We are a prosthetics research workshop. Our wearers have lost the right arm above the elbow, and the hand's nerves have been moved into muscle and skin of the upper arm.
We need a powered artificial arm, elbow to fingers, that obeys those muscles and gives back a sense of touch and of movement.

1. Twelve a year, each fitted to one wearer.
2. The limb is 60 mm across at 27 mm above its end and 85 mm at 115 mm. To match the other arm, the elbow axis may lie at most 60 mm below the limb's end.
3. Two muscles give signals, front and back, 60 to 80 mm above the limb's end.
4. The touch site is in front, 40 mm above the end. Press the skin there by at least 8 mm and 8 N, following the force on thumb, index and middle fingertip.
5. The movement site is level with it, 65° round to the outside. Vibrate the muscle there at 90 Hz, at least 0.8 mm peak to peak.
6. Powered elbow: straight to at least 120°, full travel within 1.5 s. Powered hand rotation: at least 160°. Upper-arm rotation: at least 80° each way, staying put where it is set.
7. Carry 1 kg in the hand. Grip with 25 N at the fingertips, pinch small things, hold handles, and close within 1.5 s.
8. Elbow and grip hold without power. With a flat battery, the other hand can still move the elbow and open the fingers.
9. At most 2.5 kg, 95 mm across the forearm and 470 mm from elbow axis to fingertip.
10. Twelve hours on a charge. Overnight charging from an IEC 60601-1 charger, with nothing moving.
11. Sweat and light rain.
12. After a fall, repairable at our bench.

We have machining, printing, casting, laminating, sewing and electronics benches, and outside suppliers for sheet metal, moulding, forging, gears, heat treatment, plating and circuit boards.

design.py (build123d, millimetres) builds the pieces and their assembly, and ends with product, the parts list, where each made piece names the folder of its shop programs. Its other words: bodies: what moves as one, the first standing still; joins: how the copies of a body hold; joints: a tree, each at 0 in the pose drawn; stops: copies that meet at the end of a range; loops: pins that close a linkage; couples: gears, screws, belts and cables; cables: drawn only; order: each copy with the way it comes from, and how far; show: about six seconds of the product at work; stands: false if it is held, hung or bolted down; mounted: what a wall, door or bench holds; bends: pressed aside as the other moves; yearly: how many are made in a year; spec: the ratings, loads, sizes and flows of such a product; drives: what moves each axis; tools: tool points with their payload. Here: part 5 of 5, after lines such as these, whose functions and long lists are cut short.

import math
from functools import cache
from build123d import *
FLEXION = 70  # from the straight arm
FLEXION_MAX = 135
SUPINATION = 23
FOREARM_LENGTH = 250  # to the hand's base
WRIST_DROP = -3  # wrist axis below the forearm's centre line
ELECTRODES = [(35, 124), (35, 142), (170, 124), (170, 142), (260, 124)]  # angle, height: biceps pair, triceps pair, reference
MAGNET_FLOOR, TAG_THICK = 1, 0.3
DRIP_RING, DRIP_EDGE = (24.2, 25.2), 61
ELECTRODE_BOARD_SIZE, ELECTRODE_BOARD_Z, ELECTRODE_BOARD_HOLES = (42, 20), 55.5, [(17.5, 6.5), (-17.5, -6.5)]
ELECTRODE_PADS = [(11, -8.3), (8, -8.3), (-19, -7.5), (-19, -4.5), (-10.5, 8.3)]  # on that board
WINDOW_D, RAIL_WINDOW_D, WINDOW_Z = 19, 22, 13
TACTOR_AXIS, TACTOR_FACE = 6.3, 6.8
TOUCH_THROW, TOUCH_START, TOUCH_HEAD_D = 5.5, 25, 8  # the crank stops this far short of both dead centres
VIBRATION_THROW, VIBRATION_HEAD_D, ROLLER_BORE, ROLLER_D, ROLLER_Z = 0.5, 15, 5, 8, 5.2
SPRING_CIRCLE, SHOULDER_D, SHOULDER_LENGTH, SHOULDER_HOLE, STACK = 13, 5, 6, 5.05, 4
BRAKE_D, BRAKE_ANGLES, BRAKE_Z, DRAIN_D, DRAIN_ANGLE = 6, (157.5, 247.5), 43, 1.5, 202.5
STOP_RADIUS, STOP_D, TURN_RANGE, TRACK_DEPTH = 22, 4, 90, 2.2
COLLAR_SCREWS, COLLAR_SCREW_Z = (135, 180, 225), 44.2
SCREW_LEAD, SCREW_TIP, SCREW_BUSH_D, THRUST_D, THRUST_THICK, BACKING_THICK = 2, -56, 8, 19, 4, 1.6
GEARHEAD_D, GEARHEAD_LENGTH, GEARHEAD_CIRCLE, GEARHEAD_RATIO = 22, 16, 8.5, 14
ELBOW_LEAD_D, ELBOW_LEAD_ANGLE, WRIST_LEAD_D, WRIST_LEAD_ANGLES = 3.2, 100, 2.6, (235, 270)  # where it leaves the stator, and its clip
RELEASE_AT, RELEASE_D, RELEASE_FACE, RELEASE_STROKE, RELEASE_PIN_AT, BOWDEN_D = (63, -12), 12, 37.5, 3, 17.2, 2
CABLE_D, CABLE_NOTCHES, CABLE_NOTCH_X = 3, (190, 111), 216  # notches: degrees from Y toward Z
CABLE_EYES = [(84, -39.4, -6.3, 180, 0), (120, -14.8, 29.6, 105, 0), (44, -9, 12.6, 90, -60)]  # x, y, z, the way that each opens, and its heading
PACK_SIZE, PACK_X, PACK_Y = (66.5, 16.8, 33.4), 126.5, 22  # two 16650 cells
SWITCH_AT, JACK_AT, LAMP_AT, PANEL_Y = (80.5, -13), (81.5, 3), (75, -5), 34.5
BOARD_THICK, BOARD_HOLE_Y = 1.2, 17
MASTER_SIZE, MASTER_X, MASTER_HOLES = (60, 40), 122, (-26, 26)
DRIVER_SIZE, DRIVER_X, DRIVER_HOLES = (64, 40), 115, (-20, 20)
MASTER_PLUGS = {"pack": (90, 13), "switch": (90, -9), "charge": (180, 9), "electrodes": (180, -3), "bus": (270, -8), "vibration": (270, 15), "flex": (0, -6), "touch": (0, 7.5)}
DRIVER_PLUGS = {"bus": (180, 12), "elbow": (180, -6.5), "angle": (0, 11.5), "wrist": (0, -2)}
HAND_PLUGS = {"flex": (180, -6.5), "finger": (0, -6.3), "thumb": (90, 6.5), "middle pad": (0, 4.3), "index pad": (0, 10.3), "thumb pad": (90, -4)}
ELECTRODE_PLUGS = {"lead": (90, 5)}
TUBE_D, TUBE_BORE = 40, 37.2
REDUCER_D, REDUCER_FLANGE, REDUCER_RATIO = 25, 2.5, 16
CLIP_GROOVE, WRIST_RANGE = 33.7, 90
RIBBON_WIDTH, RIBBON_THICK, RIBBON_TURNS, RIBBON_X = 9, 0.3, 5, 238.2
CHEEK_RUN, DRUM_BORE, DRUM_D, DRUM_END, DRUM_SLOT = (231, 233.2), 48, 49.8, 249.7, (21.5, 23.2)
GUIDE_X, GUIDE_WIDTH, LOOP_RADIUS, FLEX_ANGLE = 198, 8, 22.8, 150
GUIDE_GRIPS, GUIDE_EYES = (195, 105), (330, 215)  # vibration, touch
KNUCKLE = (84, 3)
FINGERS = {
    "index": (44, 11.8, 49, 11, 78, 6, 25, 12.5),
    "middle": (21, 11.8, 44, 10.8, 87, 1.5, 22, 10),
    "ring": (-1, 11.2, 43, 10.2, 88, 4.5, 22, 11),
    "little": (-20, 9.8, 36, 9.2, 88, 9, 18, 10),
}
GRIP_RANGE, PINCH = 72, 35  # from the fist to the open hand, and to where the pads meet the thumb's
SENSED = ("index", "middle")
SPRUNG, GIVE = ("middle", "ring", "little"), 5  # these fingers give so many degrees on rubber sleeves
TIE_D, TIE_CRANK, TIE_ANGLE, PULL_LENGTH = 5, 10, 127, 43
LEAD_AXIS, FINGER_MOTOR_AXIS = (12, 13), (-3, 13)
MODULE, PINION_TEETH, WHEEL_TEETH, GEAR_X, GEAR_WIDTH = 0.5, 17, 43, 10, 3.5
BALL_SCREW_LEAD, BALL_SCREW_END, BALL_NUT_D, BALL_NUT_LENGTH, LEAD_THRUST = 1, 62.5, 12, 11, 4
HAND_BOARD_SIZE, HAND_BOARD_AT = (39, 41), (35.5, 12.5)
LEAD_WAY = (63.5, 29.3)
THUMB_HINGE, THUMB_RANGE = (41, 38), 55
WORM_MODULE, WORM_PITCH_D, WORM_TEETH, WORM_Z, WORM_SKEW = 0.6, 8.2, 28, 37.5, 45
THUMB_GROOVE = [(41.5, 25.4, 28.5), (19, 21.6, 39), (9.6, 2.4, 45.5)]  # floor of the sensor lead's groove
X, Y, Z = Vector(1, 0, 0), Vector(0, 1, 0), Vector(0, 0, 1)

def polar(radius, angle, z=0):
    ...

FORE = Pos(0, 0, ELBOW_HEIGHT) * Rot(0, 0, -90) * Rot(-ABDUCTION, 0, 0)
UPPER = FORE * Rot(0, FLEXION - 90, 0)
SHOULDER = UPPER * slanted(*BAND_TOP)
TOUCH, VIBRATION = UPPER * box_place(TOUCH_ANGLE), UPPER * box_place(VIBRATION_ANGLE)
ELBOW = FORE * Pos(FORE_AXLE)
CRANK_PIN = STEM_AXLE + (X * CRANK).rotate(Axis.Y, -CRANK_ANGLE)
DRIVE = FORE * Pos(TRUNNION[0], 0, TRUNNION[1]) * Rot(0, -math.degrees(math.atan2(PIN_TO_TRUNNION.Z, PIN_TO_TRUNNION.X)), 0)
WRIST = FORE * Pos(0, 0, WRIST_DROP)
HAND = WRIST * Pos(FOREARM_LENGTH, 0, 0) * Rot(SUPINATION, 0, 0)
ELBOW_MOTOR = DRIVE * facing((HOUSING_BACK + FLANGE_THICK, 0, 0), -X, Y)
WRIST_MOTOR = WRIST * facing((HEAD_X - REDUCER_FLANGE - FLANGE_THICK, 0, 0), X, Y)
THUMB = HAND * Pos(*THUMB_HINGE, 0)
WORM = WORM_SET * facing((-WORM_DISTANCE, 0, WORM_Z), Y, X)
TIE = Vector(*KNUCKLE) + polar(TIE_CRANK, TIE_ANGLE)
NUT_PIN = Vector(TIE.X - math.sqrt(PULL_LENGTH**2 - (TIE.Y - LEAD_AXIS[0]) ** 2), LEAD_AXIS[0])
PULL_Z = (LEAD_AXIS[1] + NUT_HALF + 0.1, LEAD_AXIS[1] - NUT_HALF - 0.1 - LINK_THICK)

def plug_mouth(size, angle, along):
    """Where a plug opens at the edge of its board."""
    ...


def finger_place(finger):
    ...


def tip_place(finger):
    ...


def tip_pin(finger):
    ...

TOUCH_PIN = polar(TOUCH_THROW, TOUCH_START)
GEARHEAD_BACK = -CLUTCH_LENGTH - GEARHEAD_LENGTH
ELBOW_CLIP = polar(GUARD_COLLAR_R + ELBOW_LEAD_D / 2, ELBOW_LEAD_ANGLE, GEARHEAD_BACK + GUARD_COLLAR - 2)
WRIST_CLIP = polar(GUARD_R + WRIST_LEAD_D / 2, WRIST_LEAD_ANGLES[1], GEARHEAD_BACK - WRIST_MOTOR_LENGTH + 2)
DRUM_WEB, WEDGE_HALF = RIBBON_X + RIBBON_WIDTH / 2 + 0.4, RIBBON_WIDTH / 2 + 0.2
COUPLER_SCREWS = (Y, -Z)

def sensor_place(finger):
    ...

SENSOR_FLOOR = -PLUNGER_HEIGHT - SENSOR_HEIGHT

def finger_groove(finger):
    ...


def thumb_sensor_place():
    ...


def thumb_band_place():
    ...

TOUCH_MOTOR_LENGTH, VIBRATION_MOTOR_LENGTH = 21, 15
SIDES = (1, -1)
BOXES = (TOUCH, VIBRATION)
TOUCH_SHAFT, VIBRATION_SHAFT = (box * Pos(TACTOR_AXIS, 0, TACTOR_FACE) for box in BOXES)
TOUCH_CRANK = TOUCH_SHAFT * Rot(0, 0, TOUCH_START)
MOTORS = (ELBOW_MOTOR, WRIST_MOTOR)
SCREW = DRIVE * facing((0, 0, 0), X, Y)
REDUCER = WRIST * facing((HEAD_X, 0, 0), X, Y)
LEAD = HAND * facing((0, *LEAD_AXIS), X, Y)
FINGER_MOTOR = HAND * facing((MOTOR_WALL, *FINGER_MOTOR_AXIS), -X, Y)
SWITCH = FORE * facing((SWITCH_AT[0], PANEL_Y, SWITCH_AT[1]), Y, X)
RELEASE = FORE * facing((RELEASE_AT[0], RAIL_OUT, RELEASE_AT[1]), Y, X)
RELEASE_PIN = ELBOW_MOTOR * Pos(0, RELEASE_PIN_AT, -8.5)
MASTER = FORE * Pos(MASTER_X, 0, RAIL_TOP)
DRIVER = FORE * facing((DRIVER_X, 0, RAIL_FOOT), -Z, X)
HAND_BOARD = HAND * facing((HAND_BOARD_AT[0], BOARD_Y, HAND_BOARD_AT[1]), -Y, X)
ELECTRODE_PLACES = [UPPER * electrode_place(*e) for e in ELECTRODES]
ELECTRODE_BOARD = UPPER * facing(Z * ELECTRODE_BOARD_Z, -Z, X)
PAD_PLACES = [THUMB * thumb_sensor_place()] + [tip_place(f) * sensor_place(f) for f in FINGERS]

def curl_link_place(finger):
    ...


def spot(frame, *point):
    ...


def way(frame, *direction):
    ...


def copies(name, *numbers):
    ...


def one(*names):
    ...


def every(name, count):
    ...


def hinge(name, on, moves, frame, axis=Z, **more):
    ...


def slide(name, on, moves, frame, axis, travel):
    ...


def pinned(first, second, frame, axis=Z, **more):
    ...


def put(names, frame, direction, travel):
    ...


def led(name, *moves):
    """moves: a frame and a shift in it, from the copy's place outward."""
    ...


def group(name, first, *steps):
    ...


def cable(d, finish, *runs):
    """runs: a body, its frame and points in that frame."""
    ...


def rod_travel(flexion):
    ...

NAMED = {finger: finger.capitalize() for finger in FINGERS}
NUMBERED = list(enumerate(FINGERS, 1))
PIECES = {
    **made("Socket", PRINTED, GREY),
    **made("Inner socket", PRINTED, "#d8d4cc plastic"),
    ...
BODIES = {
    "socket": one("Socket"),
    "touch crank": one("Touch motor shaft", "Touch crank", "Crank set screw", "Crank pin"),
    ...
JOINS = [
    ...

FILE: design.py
    *(join for k, f in NUMBERED for join in (
        [f"Lug pin-{k}", f"Knuckle lug-{k}", "press"],
        [f"Tip pin-{k}", f"{NAMED[f]} tip-1", "press"], [f"Joint pin-{k}", f"{NAMED[f]} tip-1", "press"],
        [f"{NAMED[f]} pad-1", f"{NAMED[f]} finger-1", "glue"], [f"{NAMED[f]} rim-1", f"{NAMED[f]} finger-1", "glue"])),
    *([f"Force sensor-{k}", piece, "glue"] for k, digit in enumerate(one("Thumb", "Index tip", "Middle tip"), 1) for piece in (digit, f"Pad plunger-{k}")),
    *([key, piece, "press"] for key in every("Wheel key", 2) for piece in one("Worm wheel", "Thumb")),
    ["Thumb pad-1", "Thumb-1", "glue"],
    *([insert, "Palm shell-1", "press"] for insert in every("Palm insert", 3)),
]

GRIP_STROKE, TOUCH_RANGE = 2 * TIE_CRANK * math.sin(math.radians(GRIP_RANGE / 2)), 180 - 2 * TOUCH_START
JOINTS = [
    hinge("turntable", "socket", "stem", UPPER, range=[-TURN_RANGE, TURN_RANGE], holds_by=one("Friction lining", "Collar")),
    hinge("elbow", "stem", "forearm", ELBOW, -Y, range=[-FLEXION, FLEXION_MAX - FLEXION]),
    # The wrist, the fingers and the touch tactor find their zero against their stops at low current, the thumb against the end of its opening.
    hinge("wrist", "forearm", "hand", HAND, X, range=[-WRIST_RANGE - SUPINATION, WRIST_RANGE - SUPINATION]),
    hinge("grip", "hand", "fingers", HAND * Pos(*KNUCKLE, LEAD_AXIS[1]), -Z, range=[0, GRIP_RANGE], after={"thumb": THUMB_RANGE}),
    hinge("thumb", "hand", "thumb", THUMB * Pos(0, 0, WORM_Z), range=[0, THUMB_RANGE]),
    hinge("touch", "socket", "touch crank", TOUCH_SHAFT, range=[0, TOUCH_RANGE]),
    hinge("vibration", "socket", "eccentric", VIBRATION_SHAFT),
    slide("touch head", "socket", "touch slider", TOUCH * Pos(0, 0, WINDOW_Z), -X, [0, 2 * TOUCH_PIN.X]),
    slide("vibration head", "socket", "vibration slider", VIBRATION * Pos(0, 0, WINDOW_Z), -X, [0, 2 * VIBRATION_THROW]),
    hinge("drive swing", "forearm", "drive housing", DRIVE, Y),
    slide("push rod", "drive housing", "push rod", DRIVE, -X, [rod_travel(0), rod_travel(FLEXION_MAX)]),
    hinge("roller screw", "drive housing", "roller screw", SCREW),
    hinge("elbow rotor", "drive housing", "elbow rotor", SCREW),
    hinge("wrist shaft", "forearm", "wrist shaft", WRIST_MOTOR),
    hinge("wrist rotor", "forearm", "wrist rotor", WRIST_MOTOR),
    *(hinge(f"{f} curl", "fingers", f"{f} tip", tip_place(f)) for f in FINGERS),
    *(hinge(f"{f} link", "hand", f"{f} link", curl_link_place(f)) for f in FINGERS),
    slide("carriage", "hand", "carriage", LEAD * Pos(0, 0, NUT_PIN.X), Z, [0, GRIP_STROKE]),
    *(hinge(f"pull link {k}", "carriage", f"pull link {k}", HAND * Pos(NUT_PIN + Z * z)) for k, z in enumerate(PULL_Z, 1)),
    hinge("ball screw", "hand", "ball screw", LEAD),
    hinge("pinion", "hand", "pinion", FINGER_MOTOR, -Z),
    hinge("worm", "hand", "worm", WORM),
    # Pulled, the knob frees the elbow's clutch without power, and the other hand can straighten or bend the arm against the motor's drag
    {**slide("release", "forearm", "release knob", RELEASE, Z, [0, RELEASE_STROKE]), "holds_by": one("Release barrel", "Release knob")},
    slide("clutch pin", "drive housing", "clutch pin", RELEASE_PIN, Z, [0, RELEASE_STROKE]),
    hinge("power", "forearm", "rocker", SWITCH * Pos(0, 0, 0.75), -Y, range=[0, 22], holds_by=one("Power switch", "Power switch rocker")),
]

LOOPS = [
    pinned("push rod", "stem", UPPER * Pos(CRANK_PIN), Y),
    pinned("touch slider", "touch crank", TOUCH * Pos(TACTOR_AXIS, 0, WINDOW_Z) * Pos(TOUCH_PIN), type="slot", along=way(TOUCH, Y)),
    pinned("vibration slider", "eccentric", VIBRATION * Pos(TACTOR_AXIS + VIBRATION_THROW, 0, WINDOW_Z), type="slot", along=way(VIBRATION, Y)),
    *(pinned(f"{f} link", f"{f} tip", tip_place(f) * Pos(tip_pin(f))) for f in FINGERS),
    *(pinned(f"pull link {k}", "fingers", HAND * Pos(TIE + Z * z)) for k, z in enumerate(PULL_Z, 1)),
]

COUPLES = [
    {"follows": "roller screw", "drive": "push rod", "ratio": 360 / SCREW_LEAD, "between": one("Roller screw", "Roller nut"), "unit": True},
    {"follows": "elbow rotor", "drive": "roller screw", "ratio": GEARHEAD_RATIO, "between": one("Elbow motor bell", "Elbow motor shaft"), "unit": True},
    {"follows": "wrist shaft", "drive": "wrist", "ratio": -REDUCER_RATIO, "between": one("Reducer input", "Reducer output"), "unit": True},
    {"follows": "wrist rotor", "drive": "wrist shaft", "ratio": GEARHEAD_RATIO, "between": one("Wrist motor bell", "Wrist motor shaft"), "unit": True},
    {"follows": "ball screw", "drive": "carriage", "ratio": -360 / BALL_SCREW_LEAD, "between": one("Ball screw", "Ball nut"), "unit": True},
    {"follows": "pinion", "drive": "ball screw", "ratio": -WHEEL_TEETH / PINION_TEETH, "between": one("Pinion", "Spur wheel")},
    {"follows": "worm", "drive": "thumb", "ratio": WORM_TEETH, "between": one("Worm", "Worm wheel")},
    {"follows": "clutch pin", "drive": "release", "ratio": 1, "cable": True},
]


def motor_steps(k, name, clutch):
    motor = MOTORS[k - 1]
    return group(f"motor {k}", one(f"{name} motor", f"{name} motor bell", f"{name} motor shaft"), put(f"{name} guard-1", motor, Z, 46),
                 put(clutch, motor, Z, 10), put(f"Motor flange-{k}", motor, Z, 5),
                 put(copies("Gearhead screw", 3 * k - 2, 3 * k - 1, 3 * k), motor, Z, 18))


def finger_steps(k, f):
    name, finger, tip = NAMED[f], finger_place(f), tip_place(f)
    return [
        group(f"{f} tip", f"{name} tip-1", put(f"{name} link-1", curl_link_place(f), -X, 15), put(f"Tip pin-{k}", tip, -Z, 16),
              *[put(f"{piece}-{k + 1}", PAD_PLACES[k], Z, 6) for piece in ("Force sensor", "Pad plunger") if f in SENSED], put(f"Grip pad-{k + 1}", PAD_PLACES[k], Z, 5)),
        group(f"{f} finger", f"{name} finger-1", put(f"@{f} tip", finger, X + Y, 30), put(f"Joint pin-{k}", finger, -Z, 18),
              put(one(f"{name} pad", f"{name} rim"), finger, -Y, 14), put(f"Knuckle lug-{k}", HAND, -X, 25), put(f"Lug pin-{k}", finger, -Z, 18),
              *[put(f"Finger sleeve-{k - 1}", finger, -Z, 12)] * (f in SPRUNG)),
    ]


ORDER = [
    # Hand
    group("carriage", "Carriage-1",
          *(step for k, side in enumerate(SIDES, 1) for step in (put(f"Pull link-{k}", HAND, Y, 14), put(f"Nut pin-{k}", HAND, Z * side, 8)))),

    group("limiter", "Torque limiter-1", put("Spur wheel-1", HAND, -X, 6)),
    group("thumb drive", "Thumb bracket-1", put("Worm bush-1", WORM, -Z, 4), put("Worm-1", HAND, Z, 12), put("Worm thrust bearing-1", HAND, Z, 12), put(one("Thumb motor", "Thumb motor shaft"), WORM, -Z, 28), put("Worm set screw-1", WORM, -Y, 4)),
    group("thumb", "Thumb-1", put("Worm wheel-1", THUMB, -Z, 8), put(every("Wheel key", 2), THUMB, -Z, 14), put("Thumb pad-1", THUMB * thumb_band_place(), -Y, 12),
          put("Force sensor-1", PAD_PLACES[0], Z, 6), put("Pad plunger-1", PAD_PLACES[0], Z, 6), put("Grip pad-1", PAD_PLACES[0], Z, 5)),
    *(step for k, f in NUMBERED for step in finger_steps(k, f)),
    group("palm shell", "Palm shell-1", put(every("Palm insert", 3), HAND, -Y, 6)),
    group("hand", "Palm frame-1", put("Lead bush-1", HAND, X, 9),
          put(one("Finger motor", "Finger motor shaft"), HAND, X, 60), put(one("Finger clutch", "Finger clutch hub"), HAND, -X, 8), put(every("Finger motor screw", 2), HAND, -X, 12),
          put("Lead thrust bearing-2", HAND, X, 6), put("@carriage", HAND, Y, 22), put("Guide rod-1", HAND, X, 53), put(one("Ball screw", "Ball nut"), HAND, X, 36), put("Lead thrust bearing-1", HAND, -X, 16),
          put("@limiter", HAND, -X, 12), put("Wheel nut-1", HAND, -X, 5), put("Pinion-1", HAND, -X, 8), put("Pinion set screw-1", HAND, -Y, 5),
          put("Hand base-1", HAND, -X, 15), put(every("Base screw", 3), HAND, -X, 25),
          put("@thumb drive", HAND, Y, 20), put(every("Bracket screw", 2), HAND, -Y, 15), put("@palm shell", HAND, Y, 50),
          led("@thumb", (THUMB, polar(1.6, WORM_SKEW)), (THUMB, polar(25, 80))), put("Thumb pin-1", HAND, Z, 30),
          *(put(f"@{f} finger", HAND, X, 50) for f in FINGERS), put("Knuckle axle-1", HAND, -Z, 88),  # the axle lines the lugs up before they are screwed down
          put(every("Lug screw", 8), HAND, -Y, 12), put(every("Axle set screw", 4), HAND, -Y, 14), put("Tie rod-1", HAND, -Z, 85),
          put("Hand board-1", HAND, -Y, 5), put(every("Hand board screw", 4), HAND, -Y, 8)),
    # Wrist
    motor_steps(2, "Wrist", one("Clutch case", "Clutch hub")),
    group("coupler", "Wrist coupler-1", *(put([f"Wrist bearing inner-{k}", f"Wrist bearing outer-{k}"], WRIST, -X, 20) for k in (2, 1)),
          put("Shaft circlip-1", WRIST, -X, 5), put("Tolerance ring-1", WRIST, -X, 10)),
    group("wrist drive", "Wrist head-1", put("@coupler", WRIST, X, 26), put("Bore circlip-1", WRIST, X, 18),
          put("Ribbon cheek-1", WRIST, X, 28), put("Ribbon drum-1", WRIST, X, 25), put("Wrist stop pin-1", HAND, Z, 20), put("Ribbon wedge-1", WRIST, X, 8),
          put(one("Reducer case", "Reducer input", "Reducer output"), WRIST, -X, 20), put("@motor 2", WRIST, -X, 10), put(every("Wrist flange screw", 4), WRIST, -X, 12)),
    group("wrist", "Wrist tube-1", put("Cable guide-1", WRIST, X, 35), put("@wrist drive", WRIST, X, 62), *(put(f"Head screw-{k + 1}", REDUCER, polar(1, 90 * k), 8) for k in range(4))),
    # Elbow and turntable
    motor_steps(1, "Elbow", one("Elbow clutch case", "Elbow clutch hub", "Elbow clutch pin")),
    group("elbow drive", "Drive housing-1", *(put(f"Trunnion pin-{k}", DRIVE, Y * side, 10) for k, side in enumerate(SIDES, 1)),
          put("Screw bush-1", DRIVE, X, 20), put("Thrust bearing-1", DRIVE, -X, 6), put(one("Roller screw", "Roller nut"), DRIVE, -X, 32),
          put("Thrust bearing-2", DRIVE, X, 20), put("Backing washer-1", DRIVE, X, 16), put("Screw lock nut-1", DRIVE, X, 14), put("@motor 1", DRIVE, X, 10), put(every("Elbow flange screw", 4), DRIVE, X, 58), put("Push rod-1", DRIVE, -X, 25)),
    *(group(name.lower(), f"{name}-1", put([f"Elbow bush-{k}", f"Trunnion bush-{k}"], FORE, -Y * side, 7)) for k, side, name in ((1, 1, "Inner side"), (2, -1, "Outer side"))),
    *(group(f"cells {k}", f"Cell holder-{k}", put(f"Cell pack-{k}", FORE, Y * side, 10)) for k, side in enumerate(SIDES, 1)),
    group("inner shell", "Inner shell-1", put(one("Power switch", "Power switch rocker"), FORE, Y, 16), put("Charging socket-1", FORE, Y, 16), put("Charging socket nut-1", FORE, -Y, 14),
          put("Charge lamp-1", FORE, -Y, 6), put("Seam cord-1", FORE, -Y, 4)),
    group("outer shell", "Outer shell-1", put(every("Shell insert", 3), FORE, Y, 6)),
    group("plate", "Pressure plate-1", put("Friction lining-1", UPPER, -Z, 3)),
    group("arm", "Elbow stem-1",
          *(put([f"Elbow axle-{k}", f"Elbow stop pin-{k}"], UPPER, Y * side, 15) for k, side in enumerate(SIDES, 1)), put("Sensor magnet-1", UPPER, -Y, 4),
          put("Turntable ring-1", UPPER, Z, 5), put(every("Ring screw", 4), UPPER, Z, 16), put("Stop pin-1", UPPER, Z, 6), put("Collar-1", UPPER, Z, 8),
          put("@plate", UPPER, Z, 12), *(put(copies("Disc spring", *range(4 * k + 1, 4 * k + 5)), UPPER, Z, 10) for k in range(STACK)), put(every("Friction screw", 4), UPPER, Z, 18),
          put("Turntable grommet-1", UPPER, Z, 40),
          put("@elbow drive", DRIVE, X, 35), put("Shear pin-1", UPPER, Y, 32), put("Slot flap-1", UPPER, X, 5),
          put("@inner side", FORE, Y, 10), put(every("Frame spacer", 2) + ["@wrist"], FORE, -Y, 10), put(every("Frame screw", 4), FORE, Y, 20),
          put("@outer side", FORE, -Y, 10), put(copies("Frame screw", 5, 6, 7, 8), FORE, -Y, 20),
          put(one("Release barrel", "Release knob"), FORE, Y, 8), put("Angle sensor-1", FORE, -Y, 5), put(every("Sensor screw", 2), FORE, -Y, 8),
          *(step for k, side in enumerate(SIDES, 1) for step in (put(f"@cells {k}", FORE, Y * side, 10), put(copies("Holder screw", 2 * k - 1, 2 * k), FORE, Y * side, 12))),
          put("Master board-1", FORE, Z, 5), put(every("Master board screw", 4), FORE, Z, 8), put("Driver board-1", FORE, -Z, 5), put(every("Driver board screw", 4), FORE, -Z, 8),
          put("@hand", HAND, X, 15), *(put(f"Coupler screw-{k}", HAND, w, 30) for k, w in enumerate(COUPLER_SCREWS, 1))),
    # Socket
    group("liner", "Liner-1", *(step for k, place in enumerate(ELECTRODE_PLACES, 1) for step in (put(f"Electrode disc-{k}", place, Z, 5), led(f"Electrode-{k}", (place, -Z * 14), (UPPER, Z * 70))))),
    group("cup", "Inner socket-1", *(step for k, place in enumerate(ELECTRODE_PLACES, 1) for step in (
              *(led(f"Contact {piece}-{k}", (place, -Z * 14), (UPPER, Z * 70)) for piece in ("magnet", "screw")), put(f"Contact tag-{k}", place, Z, 5), put(f"Contact nut-{k}", place, Z, 5))),
          put(every("Cup insert", 2), UPPER, -Z, 5), put("Electrode board-1", UPPER, -Z, 5), put(every("Electrode board screw", 2), UPPER, -Z, 6), put("@liner", UPPER, Z, 125)),
    group("touch slider", "Touch slider-1", put("Touch head-1", TOUCH, -X, 6)),
    group("touch tactor", "Tactor carrier-1", put(one("Touch motor", "Touch motor shaft"), TOUCH, X, 14), put("Touch crank-1", TOUCH, Z, 10), put("Crank set screw-1", TOUCH_CRANK, -X, 7),
          put("@touch slider", TOUCH, -X, 22), put("Crank pin-1", TOUCH, Z, 8)),
    group("eccentric", "Eccentric-1", put("Eccentric bearing-1", VIBRATION, Z, 4)),
    group("vibration tactor", "Tactor carrier-2", put(one("Vibration motor", "Vibration motor shaft"), VIBRATION, X, 14), put("Vibration slider-1", VIBRATION, -X, 22),
          put("@eccentric", VIBRATION, Z, 10), put("Eccentric set screw-1", VIBRATION, X, 6)),
    {"put": ["Socket-1"]},
    *(put(f"Socket insert-{k}", UPPER, polar(1, a), 6) for k, a in enumerate(COLLAR_SCREWS, 1)),
    *(put(copies("Carrier insert", 2 * k - 1, 2 * k), box, X, 5) for k, box in enumerate(BOXES, 1)),
    put("@cup", UPPER, Z, 180), {"put": ["Shoulder cap front-1"], "in_place": "wound"}, {"put": ["Shoulder cap back-1"], "in_place": "wound"},
    put("Band-1", UPPER, -Z, 190), put("Pale ring-1", UPPER, -Z, 140),
    *(step for k, box, name in ((1, TOUCH, "touch"), (2, VIBRATION, "vibration")) for step in (
        led(f"@{name} tactor", (box, X * 3), (box, -Z * 1.95), (box, X * 10)), put(copies("Carrier screw", 2 * k - 1, 2 * k), box, X, 15), put(f"Tactor cover-{k}", box, X, 16))),
    put("Buckle-1", SHOULDER, -X, 10), {"put": ["Chest strap-1"], "in_place": "threaded"},
    put("@arm", UPPER, -Z, 14), *(put(f"Collar screw-{k}", UPPER, polar(1, a), 10) for k, a in enumerate(COLLAR_SCREWS, 1)), *(put(f"Brake screw-{k}", UPPER, polar(1, a), 10) for k, a in enumerate(BRAKE_ANGLES, 1)),
    # Every lead is now laid and plugged; only then are hand and forearm closed
    put("Back shell-1", HAND, -Y, 35), put(every("Hand shell screw", 3), HAND, -Y, 25),
    put("@outer shell", FORE, -Y, 40), put("@inner shell", FORE, Y, 40), put(every("Shell screw", 3), FORE, Y, 62),
    {"put": ["Hand cover-1"], "in_place": "opened"},  # it is stretched and pulled on over the fingers
]

# Supply: one 14.8 V pack, 2.5 Ah and 5 A, through a 5 A fuse, the power switch, which cuts every drive, and a shunt. Each board makes its own 3.3 V.
#   The master board reads the shunt and slows the drives to keep the sum under 4.5 A. Its lamp shows the charge: green, red under a fifth.
# Charging: a medical charger for four cells, 16.8 V and 0.8 A, fills the pack overnight, in under four hours, through a diode that keeps the socket dead.
#   The pack's own board cuts it off when too hot or too cold. Nothing moves meanwhile.
# Bus: 14.8 V, ground and CAN run from the master board to the driver board, and by an eight-way flat cable (3 + 3 + 2) through the wrist to the hand board.
# Elbow motor, 4 A peak, wrist motor, 1.3 A peak, their Hall sensors and the angle sensor: driver board, whose bridges (8 A) measure each phase's current, so that it holds these limits.
#   The clutches hold elbow, wrist and fingers without current.
# Finger motor (1.4 A), thumb motor (0.9 A), their encoders and the three force sensors: hand board, each by its own lead and plug.
# Touch and vibration motors (0.4 A each): master board, by the two grey cables (six and two cores) on the outside of the arm.
#   The bridges of these four 12 V motors limit their current, and their duty keeps each at its voltage.
# Electrodes: two pairs and a reference go to the electrode board under the limb, gain 2000, 90 to 450 Hz. Its screened lead of four cores
#   runs through the turntable and the hollow axle to the master board.
# All four boards are coated against sweat and rain.
LEAD_GREY, LEAD_BLACK, LEAD_RED = "#8a8a8c rubber", "black rubber", "red rubber"
BOARDS = {
    "master": ("forearm", MASTER, MASTER_SIZE, MASTER_PLUGS),
    "driver": ("forearm", DRIVER, DRIVER_SIZE, DRIVER_PLUGS),
    "hand": ("hand", HAND_BOARD, HAND_BOARD_SIZE, HAND_PLUGS),
    "electrode": ("socket", ELECTRODE_BOARD, ELECTRODE_BOARD_SIZE, ELECTRODE_PLUGS),
}
LANES, FLEX_RADII = (229, 211), (TUBE_D / 2 + RIBBON_THICK / 2, (DRUM_BORE - RIBBON_THICK) / 2)
TAKE_UPS = (257, 0)  # where the bights of the vibration and the touch cable lie in this pose
PACK_TOP = WRIST_DROP + PACK_SIZE[2] / 2


def plugged(board, name, shift=0, first=False):
    """The last two points of a cable that goes into a plug, or its first two."""
    body, place, size, plugs = BOARDS[board]
    angle, along = plugs[name]
    mouth = plug_mouth(size, angle, along + shift) + Z * (BOARD_THICK + 1.2)
    return body, place, *(mouth, mouth - polar(2, angle))[::-1 if first else 1]


def round_wrist(x, radius, angle):
    return x, polar(radius, angle).X, WRIST_DROP + polar(radius, angle).Y


def arc_round_wrist(x, radius, start, end):
    steps = math.ceil(abs(end - start) / 30)
    return [round_wrist(x, radius, start + (end - start) * k / steps) for k in range(steps + 1)]


def bight(k):
    """The way round the wrist that a grey cable's bight points, and the angle of its tip."""
    side = math.copysign(1, TAKE_UPS[k] - CABLE_NOTCHES[k])
    return side, TAKE_UPS[k] + side * math.degrees((LANES[0] - LANES[1]) / 2 / LOOP_RADIUS)


def take_up(k):
    """A grey cable enters by its notch and lies in a bight round the wrist tube, as far as the guide that grips it.
    Elbow and turntable draw up to 30 mm (vibration) and 65 mm (touch) out of the bight. An elastic cord draws it back, and takes in the 28 mm
    of touch cable that the bending elbow frees."""
    notch, fold, grip, (side, tip), (out, back) = CABLE_NOTCHES[k], TAKE_UPS[k], GUIDE_GRIPS[k], bight(k), LANES
    return (round_wrist(CABLE_NOTCH_X - 3, 30.1, notch), round_wrist(CABLE_NOTCH_X + 3, 27.9, notch), round_wrist(out - 5.5, 24, notch + 2 * side), round_wrist(out - 1.5, LOOP_RADIUS, notch + 12 * side),
            *arc_round_wrist(out, LOOP_RADIUS, notch + 27 * side, fold), round_wrist(out - 2.6, LOOP_RADIUS, fold + 16 * side), round_wrist((out + back) / 2, LOOP_RADIUS, tip),
            round_wrist(back + 2.6, LOOP_RADIUS, fold + 16 * side), *arc_round_wrist(back, LOOP_RADIUS, fold, grip + 23 * side), round_wrist(back - 2.6, LOOP_RADIUS, grip + 7 * side),
            *(round_wrist(GUIDE_X + x, LOOP_RADIUS, grip) for x in (GUIDE_WIDTH / 2, 0, -GUIDE_WIDTH / 2, -GUIDE_WIDTH)))


def elastic_cord(k, radius):
    (side, tip), start, end = bight(k), sum(LANES) / 2, GUIDE_X + GUIDE_WIDTH / 2 - 2.5
    turn = side * ((GUIDE_EYES[k] - tip) * side % 360)
    return cable(1, "white rubber", ("forearm", FORE, *(round_wrist(start + (end - start) * min(1.15 * t, 1), radius if 0 < t < 0.7 else LOOP_RADIUS, tip + turn * t) for t in (0, 0.2, 0.4, 0.6, 0.75, 0.9, 1))))


def ribbon_coil():
    """From the fold that is bonded to the wrist head, outward to the fold under the drum's slot."""
    (inner, outer), turn = FLEX_RADII, 360 * RIBBON_TURNS + 180 + SUPINATION - FLEX_ANGLE
    angles = [12, 24, *range(45, turn - 30, 45), turn - 24, turn - 12]
    return [round_wrist(RIBBON_X, inner + (outer - inner) * (a / turn) ** 1.3, FLEX_ANGLE + a) for a in angles]


def through_plate(shift, plug, *way):
    x, z = LEAD_WAY
    return ("hand", HAND, (x + shift, 4, z), (x + shift, -5, z), *way), plugged("hand", plug)


def sensor_lead(finger, shift, *slack):
    """From the fingertip's groove through the finger's slot into the palm, where it has slack."""
    z, _, length, *_ = FINGERS[finger]
    groove, plug_z = [p + Y * 0.9 for p in finger_groove(finger)], HAND_BOARD_AT[1] + HAND_PLUGS[f"{finger} pad"][1]
    return cable(0.6, LEAD_BLACK, (f"{finger} tip", tip_place(finger) * sensor_place(finger), (0, -3.8, SENSOR_FLOOR + 1)),
                 (f"{finger} tip", tip_place(finger), (groove[2] + groove[1]) / 2, groove[1], groove[0] + X * 2 + Y * 1.5),
                 ("fingers", finger_place(finger), (length - 14, 7.5, 0), (20, 8.5, 0)), ("hand", HAND, (73.5, 17.5, z), *slack),
                 *through_plate(shift, f"{finger} pad", (62 + shift, -10.5, 26), (59.5, -12.8, plug_z + 1.5)))


def electrode_lead(k):
    """From a contact's tag down between the sockets to its hole in the electrode board."""
    (angle, height), hole = ELECTRODES[k], Vector(ELECTRODE_PADS[k])
    below = angle + (height - 124) * 0.7
    pad = (UPPER.inverse() * ELECTRODE_BOARD * Pos(hole)).position
    heading = math.degrees(math.atan2(pad.Y, pad.X))
    turn = (heading - below + 180) % 360 - 180
    down = [polar(r, below + turn * t, z) for r, z, t in ((40.3, height - 13, 0), (38.7, 104, 0), (36.2, 88, 0.2), (32.8, 75, 0.6), (28, 64, 1))]
    return cable(0.8, LEAD_BLACK, ("socket", ELECTRODE_PLACES[k], (0, -6, MAGNET_FLOOR + TAG_THICK), (0, -8.5, MAGNET_FLOOR + 1)),
                 ("socket", UPPER, *down[height < 130:], polar(25.8, heading, DRIP_EDGE - 1.2), pad + polar(0.8, heading, 1.8), pad))


CABLES = [
    # Tactors
    cable(CABLE_D, LEAD_GREY, ("socket", VIBRATION, (TACTOR_AXIS, 0, TACTOR_FACE - VIBRATION_MOTOR_LENGTH), (TACTOR_AXIS, 0, -17), (TACTOR_AXIS, 0, -23)),
          ("socket", UPPER, polar(37.5, -80, 52), polar(38, -86, 36)),
          ("forearm", FORE, (13, -41.5, 6), (40, -41, -5.5), (72, -39.8, -6.3), CABLE_EYES[0][:3], (96, -39.3, -6.3), (122, -38.6, -6.3), (160, -35.8, -7.2), (187, -32, -8), *take_up(0),
           (180, -23.5, 2), (172, -23, 10), (166, -22.8, 13.5))),
    cable(1.2, LEAD_GREY, ("forearm", FORE, (166, -22.8, 13.5), (162, -23, 15.2), (156, -25, 15.6), (148, -25.2, 17), (140.5, -24.6, 19.4)), plugged("master", "vibration")),  # its two cores, stripped
    # An eye in the crease keeps the touch cable on the scoop's floor, where 4 mm or more are left for it under the bent arm
    cable(CABLE_D, LEAD_GREY, ("socket", TOUCH, (TACTOR_AXIS, 0, TACTOR_FACE - TOUCH_MOTOR_LENGTH), (TACTOR_AXIS, 0, -18), (TACTOR_AXIS, 0, -23)), ("socket", UPPER, (35, -3.5, 48)),
          ("forearm", FORE, (41.5, -5, 13.2), CABLE_EYES[2][:3], (45.8, -12.5, 13.4), (49, -14.8, 17), (54.5, -15, 22.4), (61, -15, 22.7), (77, -15, 22.7), (83, -15, 26.5), (89.5, -15, 30.1), (97, -14.9, 30.3), (108, -14.7, 30.1),
           CABLE_EYES[1][:3], (132, -14.6, 29.2), (148, -13.7, 28.6), (177, -11, 26.7), *take_up(1),
           round_wrist(180, 22, 95), (168, 4, 19.3), (160, 7, 20.4)), plugged("master", "touch")),
    cable(BOWDEN_D, LEAD_BLACK, ("clutch pin", RELEASE_PIN, (0, 0, 4)), ("drive housing", RELEASE_PIN, (0, 0, 9), (0, 0, 14), (0, 0.3, 31)),
          ("forearm", FORE, (66.5, 2.5, -16), (RELEASE_AT[0], 10, RELEASE_AT[1] - 0.3)), ("forearm", RELEASE, (0, 0, -5), (0, 0, 0)), ("release knob", RELEASE, (0, 0, 8.5))),  # Bowden cable of the elbow's release
    elastic_cord(0, 20.8), elastic_cord(1, 24.8),
    # Electrodes
    *(electrode_lead(k) for k in range(len(ELECTRODES))),
    cable(1.6, LEAD_BLACK, plugged("electrode", "lead", first=True), ("socket", UPPER, (6.5, -14.5, 52.6), (11, -14.5, 51), (11.5, -9.5, 50), (5, -4.5, 49.3), (0, -1, 44)),
          ("stem", UPPER, (0.5, -1, 28), (2, -1.5, 18), (5.6, 3, 12.3), (7, 10, 11), (7, 26, 11)),
          ("forearm", FORE, (9, 32.5, 12.3), (26, 32, 5), (48, 31, 3), (64, 28, 2.5), (71, 25, 10), (79, 22, 18.5), (85, 12, 20.2), (86.5, 1, 20.4)), plugged("master", "electrodes")),
    # Pack, switch, charging socket and lamp
    *(cable(1.4, finish, ("forearm", FORE, *((x, side * y, z) for side in (-1, 1) for y, z in ((23, PACK_TOP), (22.9, 17.8), (19, 20.4), (9, 21.6 + 1.4 * (side > 0)), (3, 21.3))[::-side])))
      for x, finish in ((156.2, LEAD_RED), (157.8, LEAD_BLACK))),
    *(cable(1.2, finish, ("forearm", FORE, (148 + pole, 23.6, PACK_TOP - 0.2), (145 + pole, 24, 16.5), (138 + pole, 24, 19.2)), plugged("master", "pack", pole))
      for pole, finish in ((-4, LEAD_RED), (0, LEAD_GREY), (4, LEAD_BLACK))),
    *(cable(1.2, LEAD_RED, ("forearm", FORE, (SWITCH_AT[0] + 5 * k, PANEL_Y - 12.5, SWITCH_AT[1]), (86.5 + 2 * k, 24, -4), (88 + 1.5 * k, 25, 11), (96 + k, 24.5, 17.6 - 1.3 * k), (109 + 2 * k, 24.3, 19.6 - k)),
            plugged("master", "switch", 2 * k - 1)) for k in (0, 1)),
    *(cable(1, finish, ("forearm", FORE, (JACK_AT[0] + side, PANEL_Y - 13, JACK_AT[1] + 1), (82.4 + side, 20.8, 9), (83 + side, 21, 16), (85.5 + side / 2, 17, 20), (88, 11 + side / 2, 20.4)),
            plugged("master", "charge", side / 2 + 1.5)) for side, finish in zip(SIDES, (LEAD_RED, LEAD_BLACK))),
    *(cable(0.7, finish, ("forearm", FORE, (LAMP_AT[0] + side * 1.27, PANEL_Y - 2.6, LAMP_AT[1]), (LAMP_AT[0] + side, 25, -3), (75.5 + side / 2, 21.5, 7), (80 + side / 2, 20.5, 17.5), (84 + side / 2, 15, 19.3), (88, 8.6 + side * 0.4, 19.8)),
            plugged("master", "charge", side * 0.4 - 1.4)) for side, finish in zip(SIDES, (LEAD_RED, LEAD_BLACK))),
    # Bus
    cable(1.3, LEAD_BLACK, plugged("master", "bus", first=True),
          ("forearm", FORE, (109, -25, 18.5), (97, -25, 17), (89.5, -25, 9.5), (89, -25, -12), (85, -23.5, -23), (79, -21, -28.2), (76, -15, -28)), plugged("driver", "bus")),
    # The flat cable is taped down as far as its cheek on the wrist head, coils in the drum, and leaves by the drum's clamp
    cable(RIBBON_THICK, "white plastic", plugged("master", "flex", first=True),
          ("forearm", FORE, (162, -6.5, 18), *(round_wrist(x, FLEX_RADII[0], angle) for x, angle in ((170, 115), (176, 125), (182, 136), (188, 146), (194, FLEX_ANGLE), (200, FLEX_ANGLE), (CHEEK_RUN[0] - 2, FLEX_ANGLE), (CHEEK_RUN[1] + 1, FLEX_ANGLE))),
           *ribbon_coil()[:-2]), ("hand", FORE, *ribbon_coil()[-2:]),
          ("hand", HAND, *((x - FOREARM_LENGTH, RIBBON_THICK / 2 - DRUM_SLOT[1], 0) for x in (DRUM_WEB - 2, DRUM_WEB + 1, DRUM_END, DRUM_END + 1.5)), (5, -21.5, 1.5), (9, -16, 5), (12, -13.6, 6)), plugged("hand", "flex")),
    # Motors and sensors
    cable(ELBOW_LEAD_D, LEAD_BLACK, plugged("driver", "elbow", first=True), ("forearm", FORE, (77, 6, -26.3), (70.5, -0.5, -23), (76, -7, -19.6)),
          ("drive housing", ELBOW_MOTOR, (-7, 17.2, 12), (-5.5, 17, 0), (-4.5, 15, -9), ELBOW_CLIP + Z * 2, ELBOW_CLIP - Z * 2, polar(13.2, ELBOW_LEAD_ANGLE, GEARHEAD_BACK + 0.5), polar(10, ELBOW_LEAD_ANGLE, GEARHEAD_BACK - 1.3))),
    cable(WRIST_LEAD_D, LEAD_BLACK, plugged("driver", "wrist", first=True), ("forearm", FORE, (153, 1.5, -24), (160, 0, -17.9), (167, 0, -17.7)),
          ("forearm", WRIST_MOTOR, WRIST_CLIP - Z * 2, WRIST_CLIP + Z * 2, polar(15.5, 258, GEARHEAD_BACK - 4.5), polar(14, 240, GEARHEAD_BACK - 1.8), polar(10, WRIST_LEAD_ANGLES[0], GEARHEAD_BACK - 1.4))),
    cable(1.4, LEAD_BLACK, ("forearm", ELBOW, (10.5, -29.8, 0)), ("forearm", FORE, (26, -31, 4), (48, -31, -3), (62, -27, -14), (68, -20, -26), (74, -8, -30), (90, -7, -30.5), (140, -8, -29.5), (151, -6, -28.5), (152.5, -10, -26.8)),
          plugged("driver", "angle")),
    cable(1.2, LEAD_BLACK, plugged("hand", "finger", first=True), ("hand", HAND, (63, -12.2, 8.5), (71, -11, 11), (74, -8, 13), (71, -5, 13))),
    cable(1.2, LEAD_BLACK, ("hand", HAND, (65.1, -3.7, 37.5), (66, -7, 37.5), (61, -11, 38), (47, -13, 38.5)), plugged("hand", "thumb")),
    sensor_lead("index", 0, (69, 15.5, 31), (56, 15, 29.3), (53, 11, 29.3), (56, 7, 29.3), (60, 6, 29.3)),
    sensor_lead("middle", 1, (69, 15.5, 27.5), (56, 15, 28), (53, 11, 28), (56, 7, 28), (61, 6, 28)),
    cable(0.6, LEAD_BLACK, ("thumb", THUMB * thumb_sensor_place(), (0, 3.8, SENSOR_FLOOR + 1)),
          ("thumb", THUMB, *(Vector(a) + (Vector(b) - Vector(a)) * t + Z.cross(Vector(b) - Vector(a)).normalized() * 0.6 for a, b in zip(THUMB_GROOVE, THUMB_GROOVE[1:]) for t in (0.1, 0.5, 0.75, 0.95))),
          ("hand", HAND, (52.5, 39, 44.5), (51.7, 36.5, 40), (51, 35.5, 34.6), (49, 32, 33.8), (48.5, 28, 33), (55, 18, 30.8)), *through_plate(-1, "thumb pad", (60, -9.5, 34), (52, -12, 36.5), (36, -13.5, 37.5))),
]

product = {
    "name": "Above-elbow myoelectric arm with touch and movement feedback",
    "yearly": 12,
    "pieces": PIECES,
    "bodies": BODIES,
    "joins": JOINS,
    "joints": JOINTS,
    "stops": [
        *({"joint": "turntable", "at": end, "between": one("Stop pin", "Collar")} for end in (-TURN_RANGE, TURN_RANGE)),
        *({"joint": "elbow", "at": end - FLEXION, "between": one("Elbow stop pin", "Inner side")} for end in (0, FLEXION_MAX)),
        *({"joint": "wrist", "at": end - SUPINATION, "between": one("Wrist stop pin", "Wrist head")} for end in (-WRIST_RANGE, WRIST_RANGE)),
    ],
    "loops": LOOPS,
    "couples": COUPLES,
    "bends": [one("Slot flap", "Push rod"), one("Liner", "Vibration slider")],
    "drives": [
        {"joint": "elbow", "by": one("Elbow motor", "Elbow motor bell"), "rated": 10.4, "peak": 15.8, "speed": 113, "brake": True},
        {"joint": "wrist", "by": one("Wrist motor", "Wrist motor bell"), "rated": 1.5, "peak": 2.8, "speed": 150, "brake": True},
        {"joint": "grip", "by": one("Finger motor", "Finger motor shaft"), "rated": 2.9, "peak": 3.5, "speed": 80, "brake": True},
        {"joint": "thumb", "by": one("Thumb motor", "Thumb motor shaft"), "rated": 0.4, "peak": 0.9, "speed": 112},
        {"joint": "touch", "by": one("Touch motor", "Touch motor shaft"), "rated": 0.05, "peak": 0.1, "speed": 2400},
        {"joint": "vibration", "by": one("Vibration motor", "Vibration motor shaft"), "rated": 0.003, "peak": 0.006, "speed": 32400},
    ],
    "tools": [{"on": "Palm frame-1", "at": spot(HAND, 72, 28, 13), "payload_kg": 1}],
    "cables": CABLES,
    "order": ORDER,
    "show": [
        {"move": {"thumb": THUMB_RANGE, "elbow": 15}, "seconds": 0.6},
        {"move": {"grip": GRIP_RANGE, "wrist": -70, "turntable": -25}, "seconds": 1.2},
        {"move": {"elbow": 0, "grip": PINCH}, "seconds": 0.7},
        {"move": {"thumb": 0, "touch": TOUCH_RANGE}, "seconds": 0.6},
        {"move": {"elbow": 60, "wrist": 45, "turntable": 20, "vibration": 3600}, "seconds": 1.3},
        {"move": {"elbow": 0, "wrist": 0, "turntable": 0, "thumb": THUMB_RANGE, "touch": 0}, "seconds": 1},
        {"move": {"grip": 0}, "seconds": 0.6},
        {"move": {"thumb": 0}, "seconds": 0.6},
    ],
    "stands": False,
    "mounted": one("Socket"),  # it is worn: the limb and the harness hold it
    "spec": {"grams": 2200, "volts": 14.8, "watts": 3, "run_hours": 12},
}
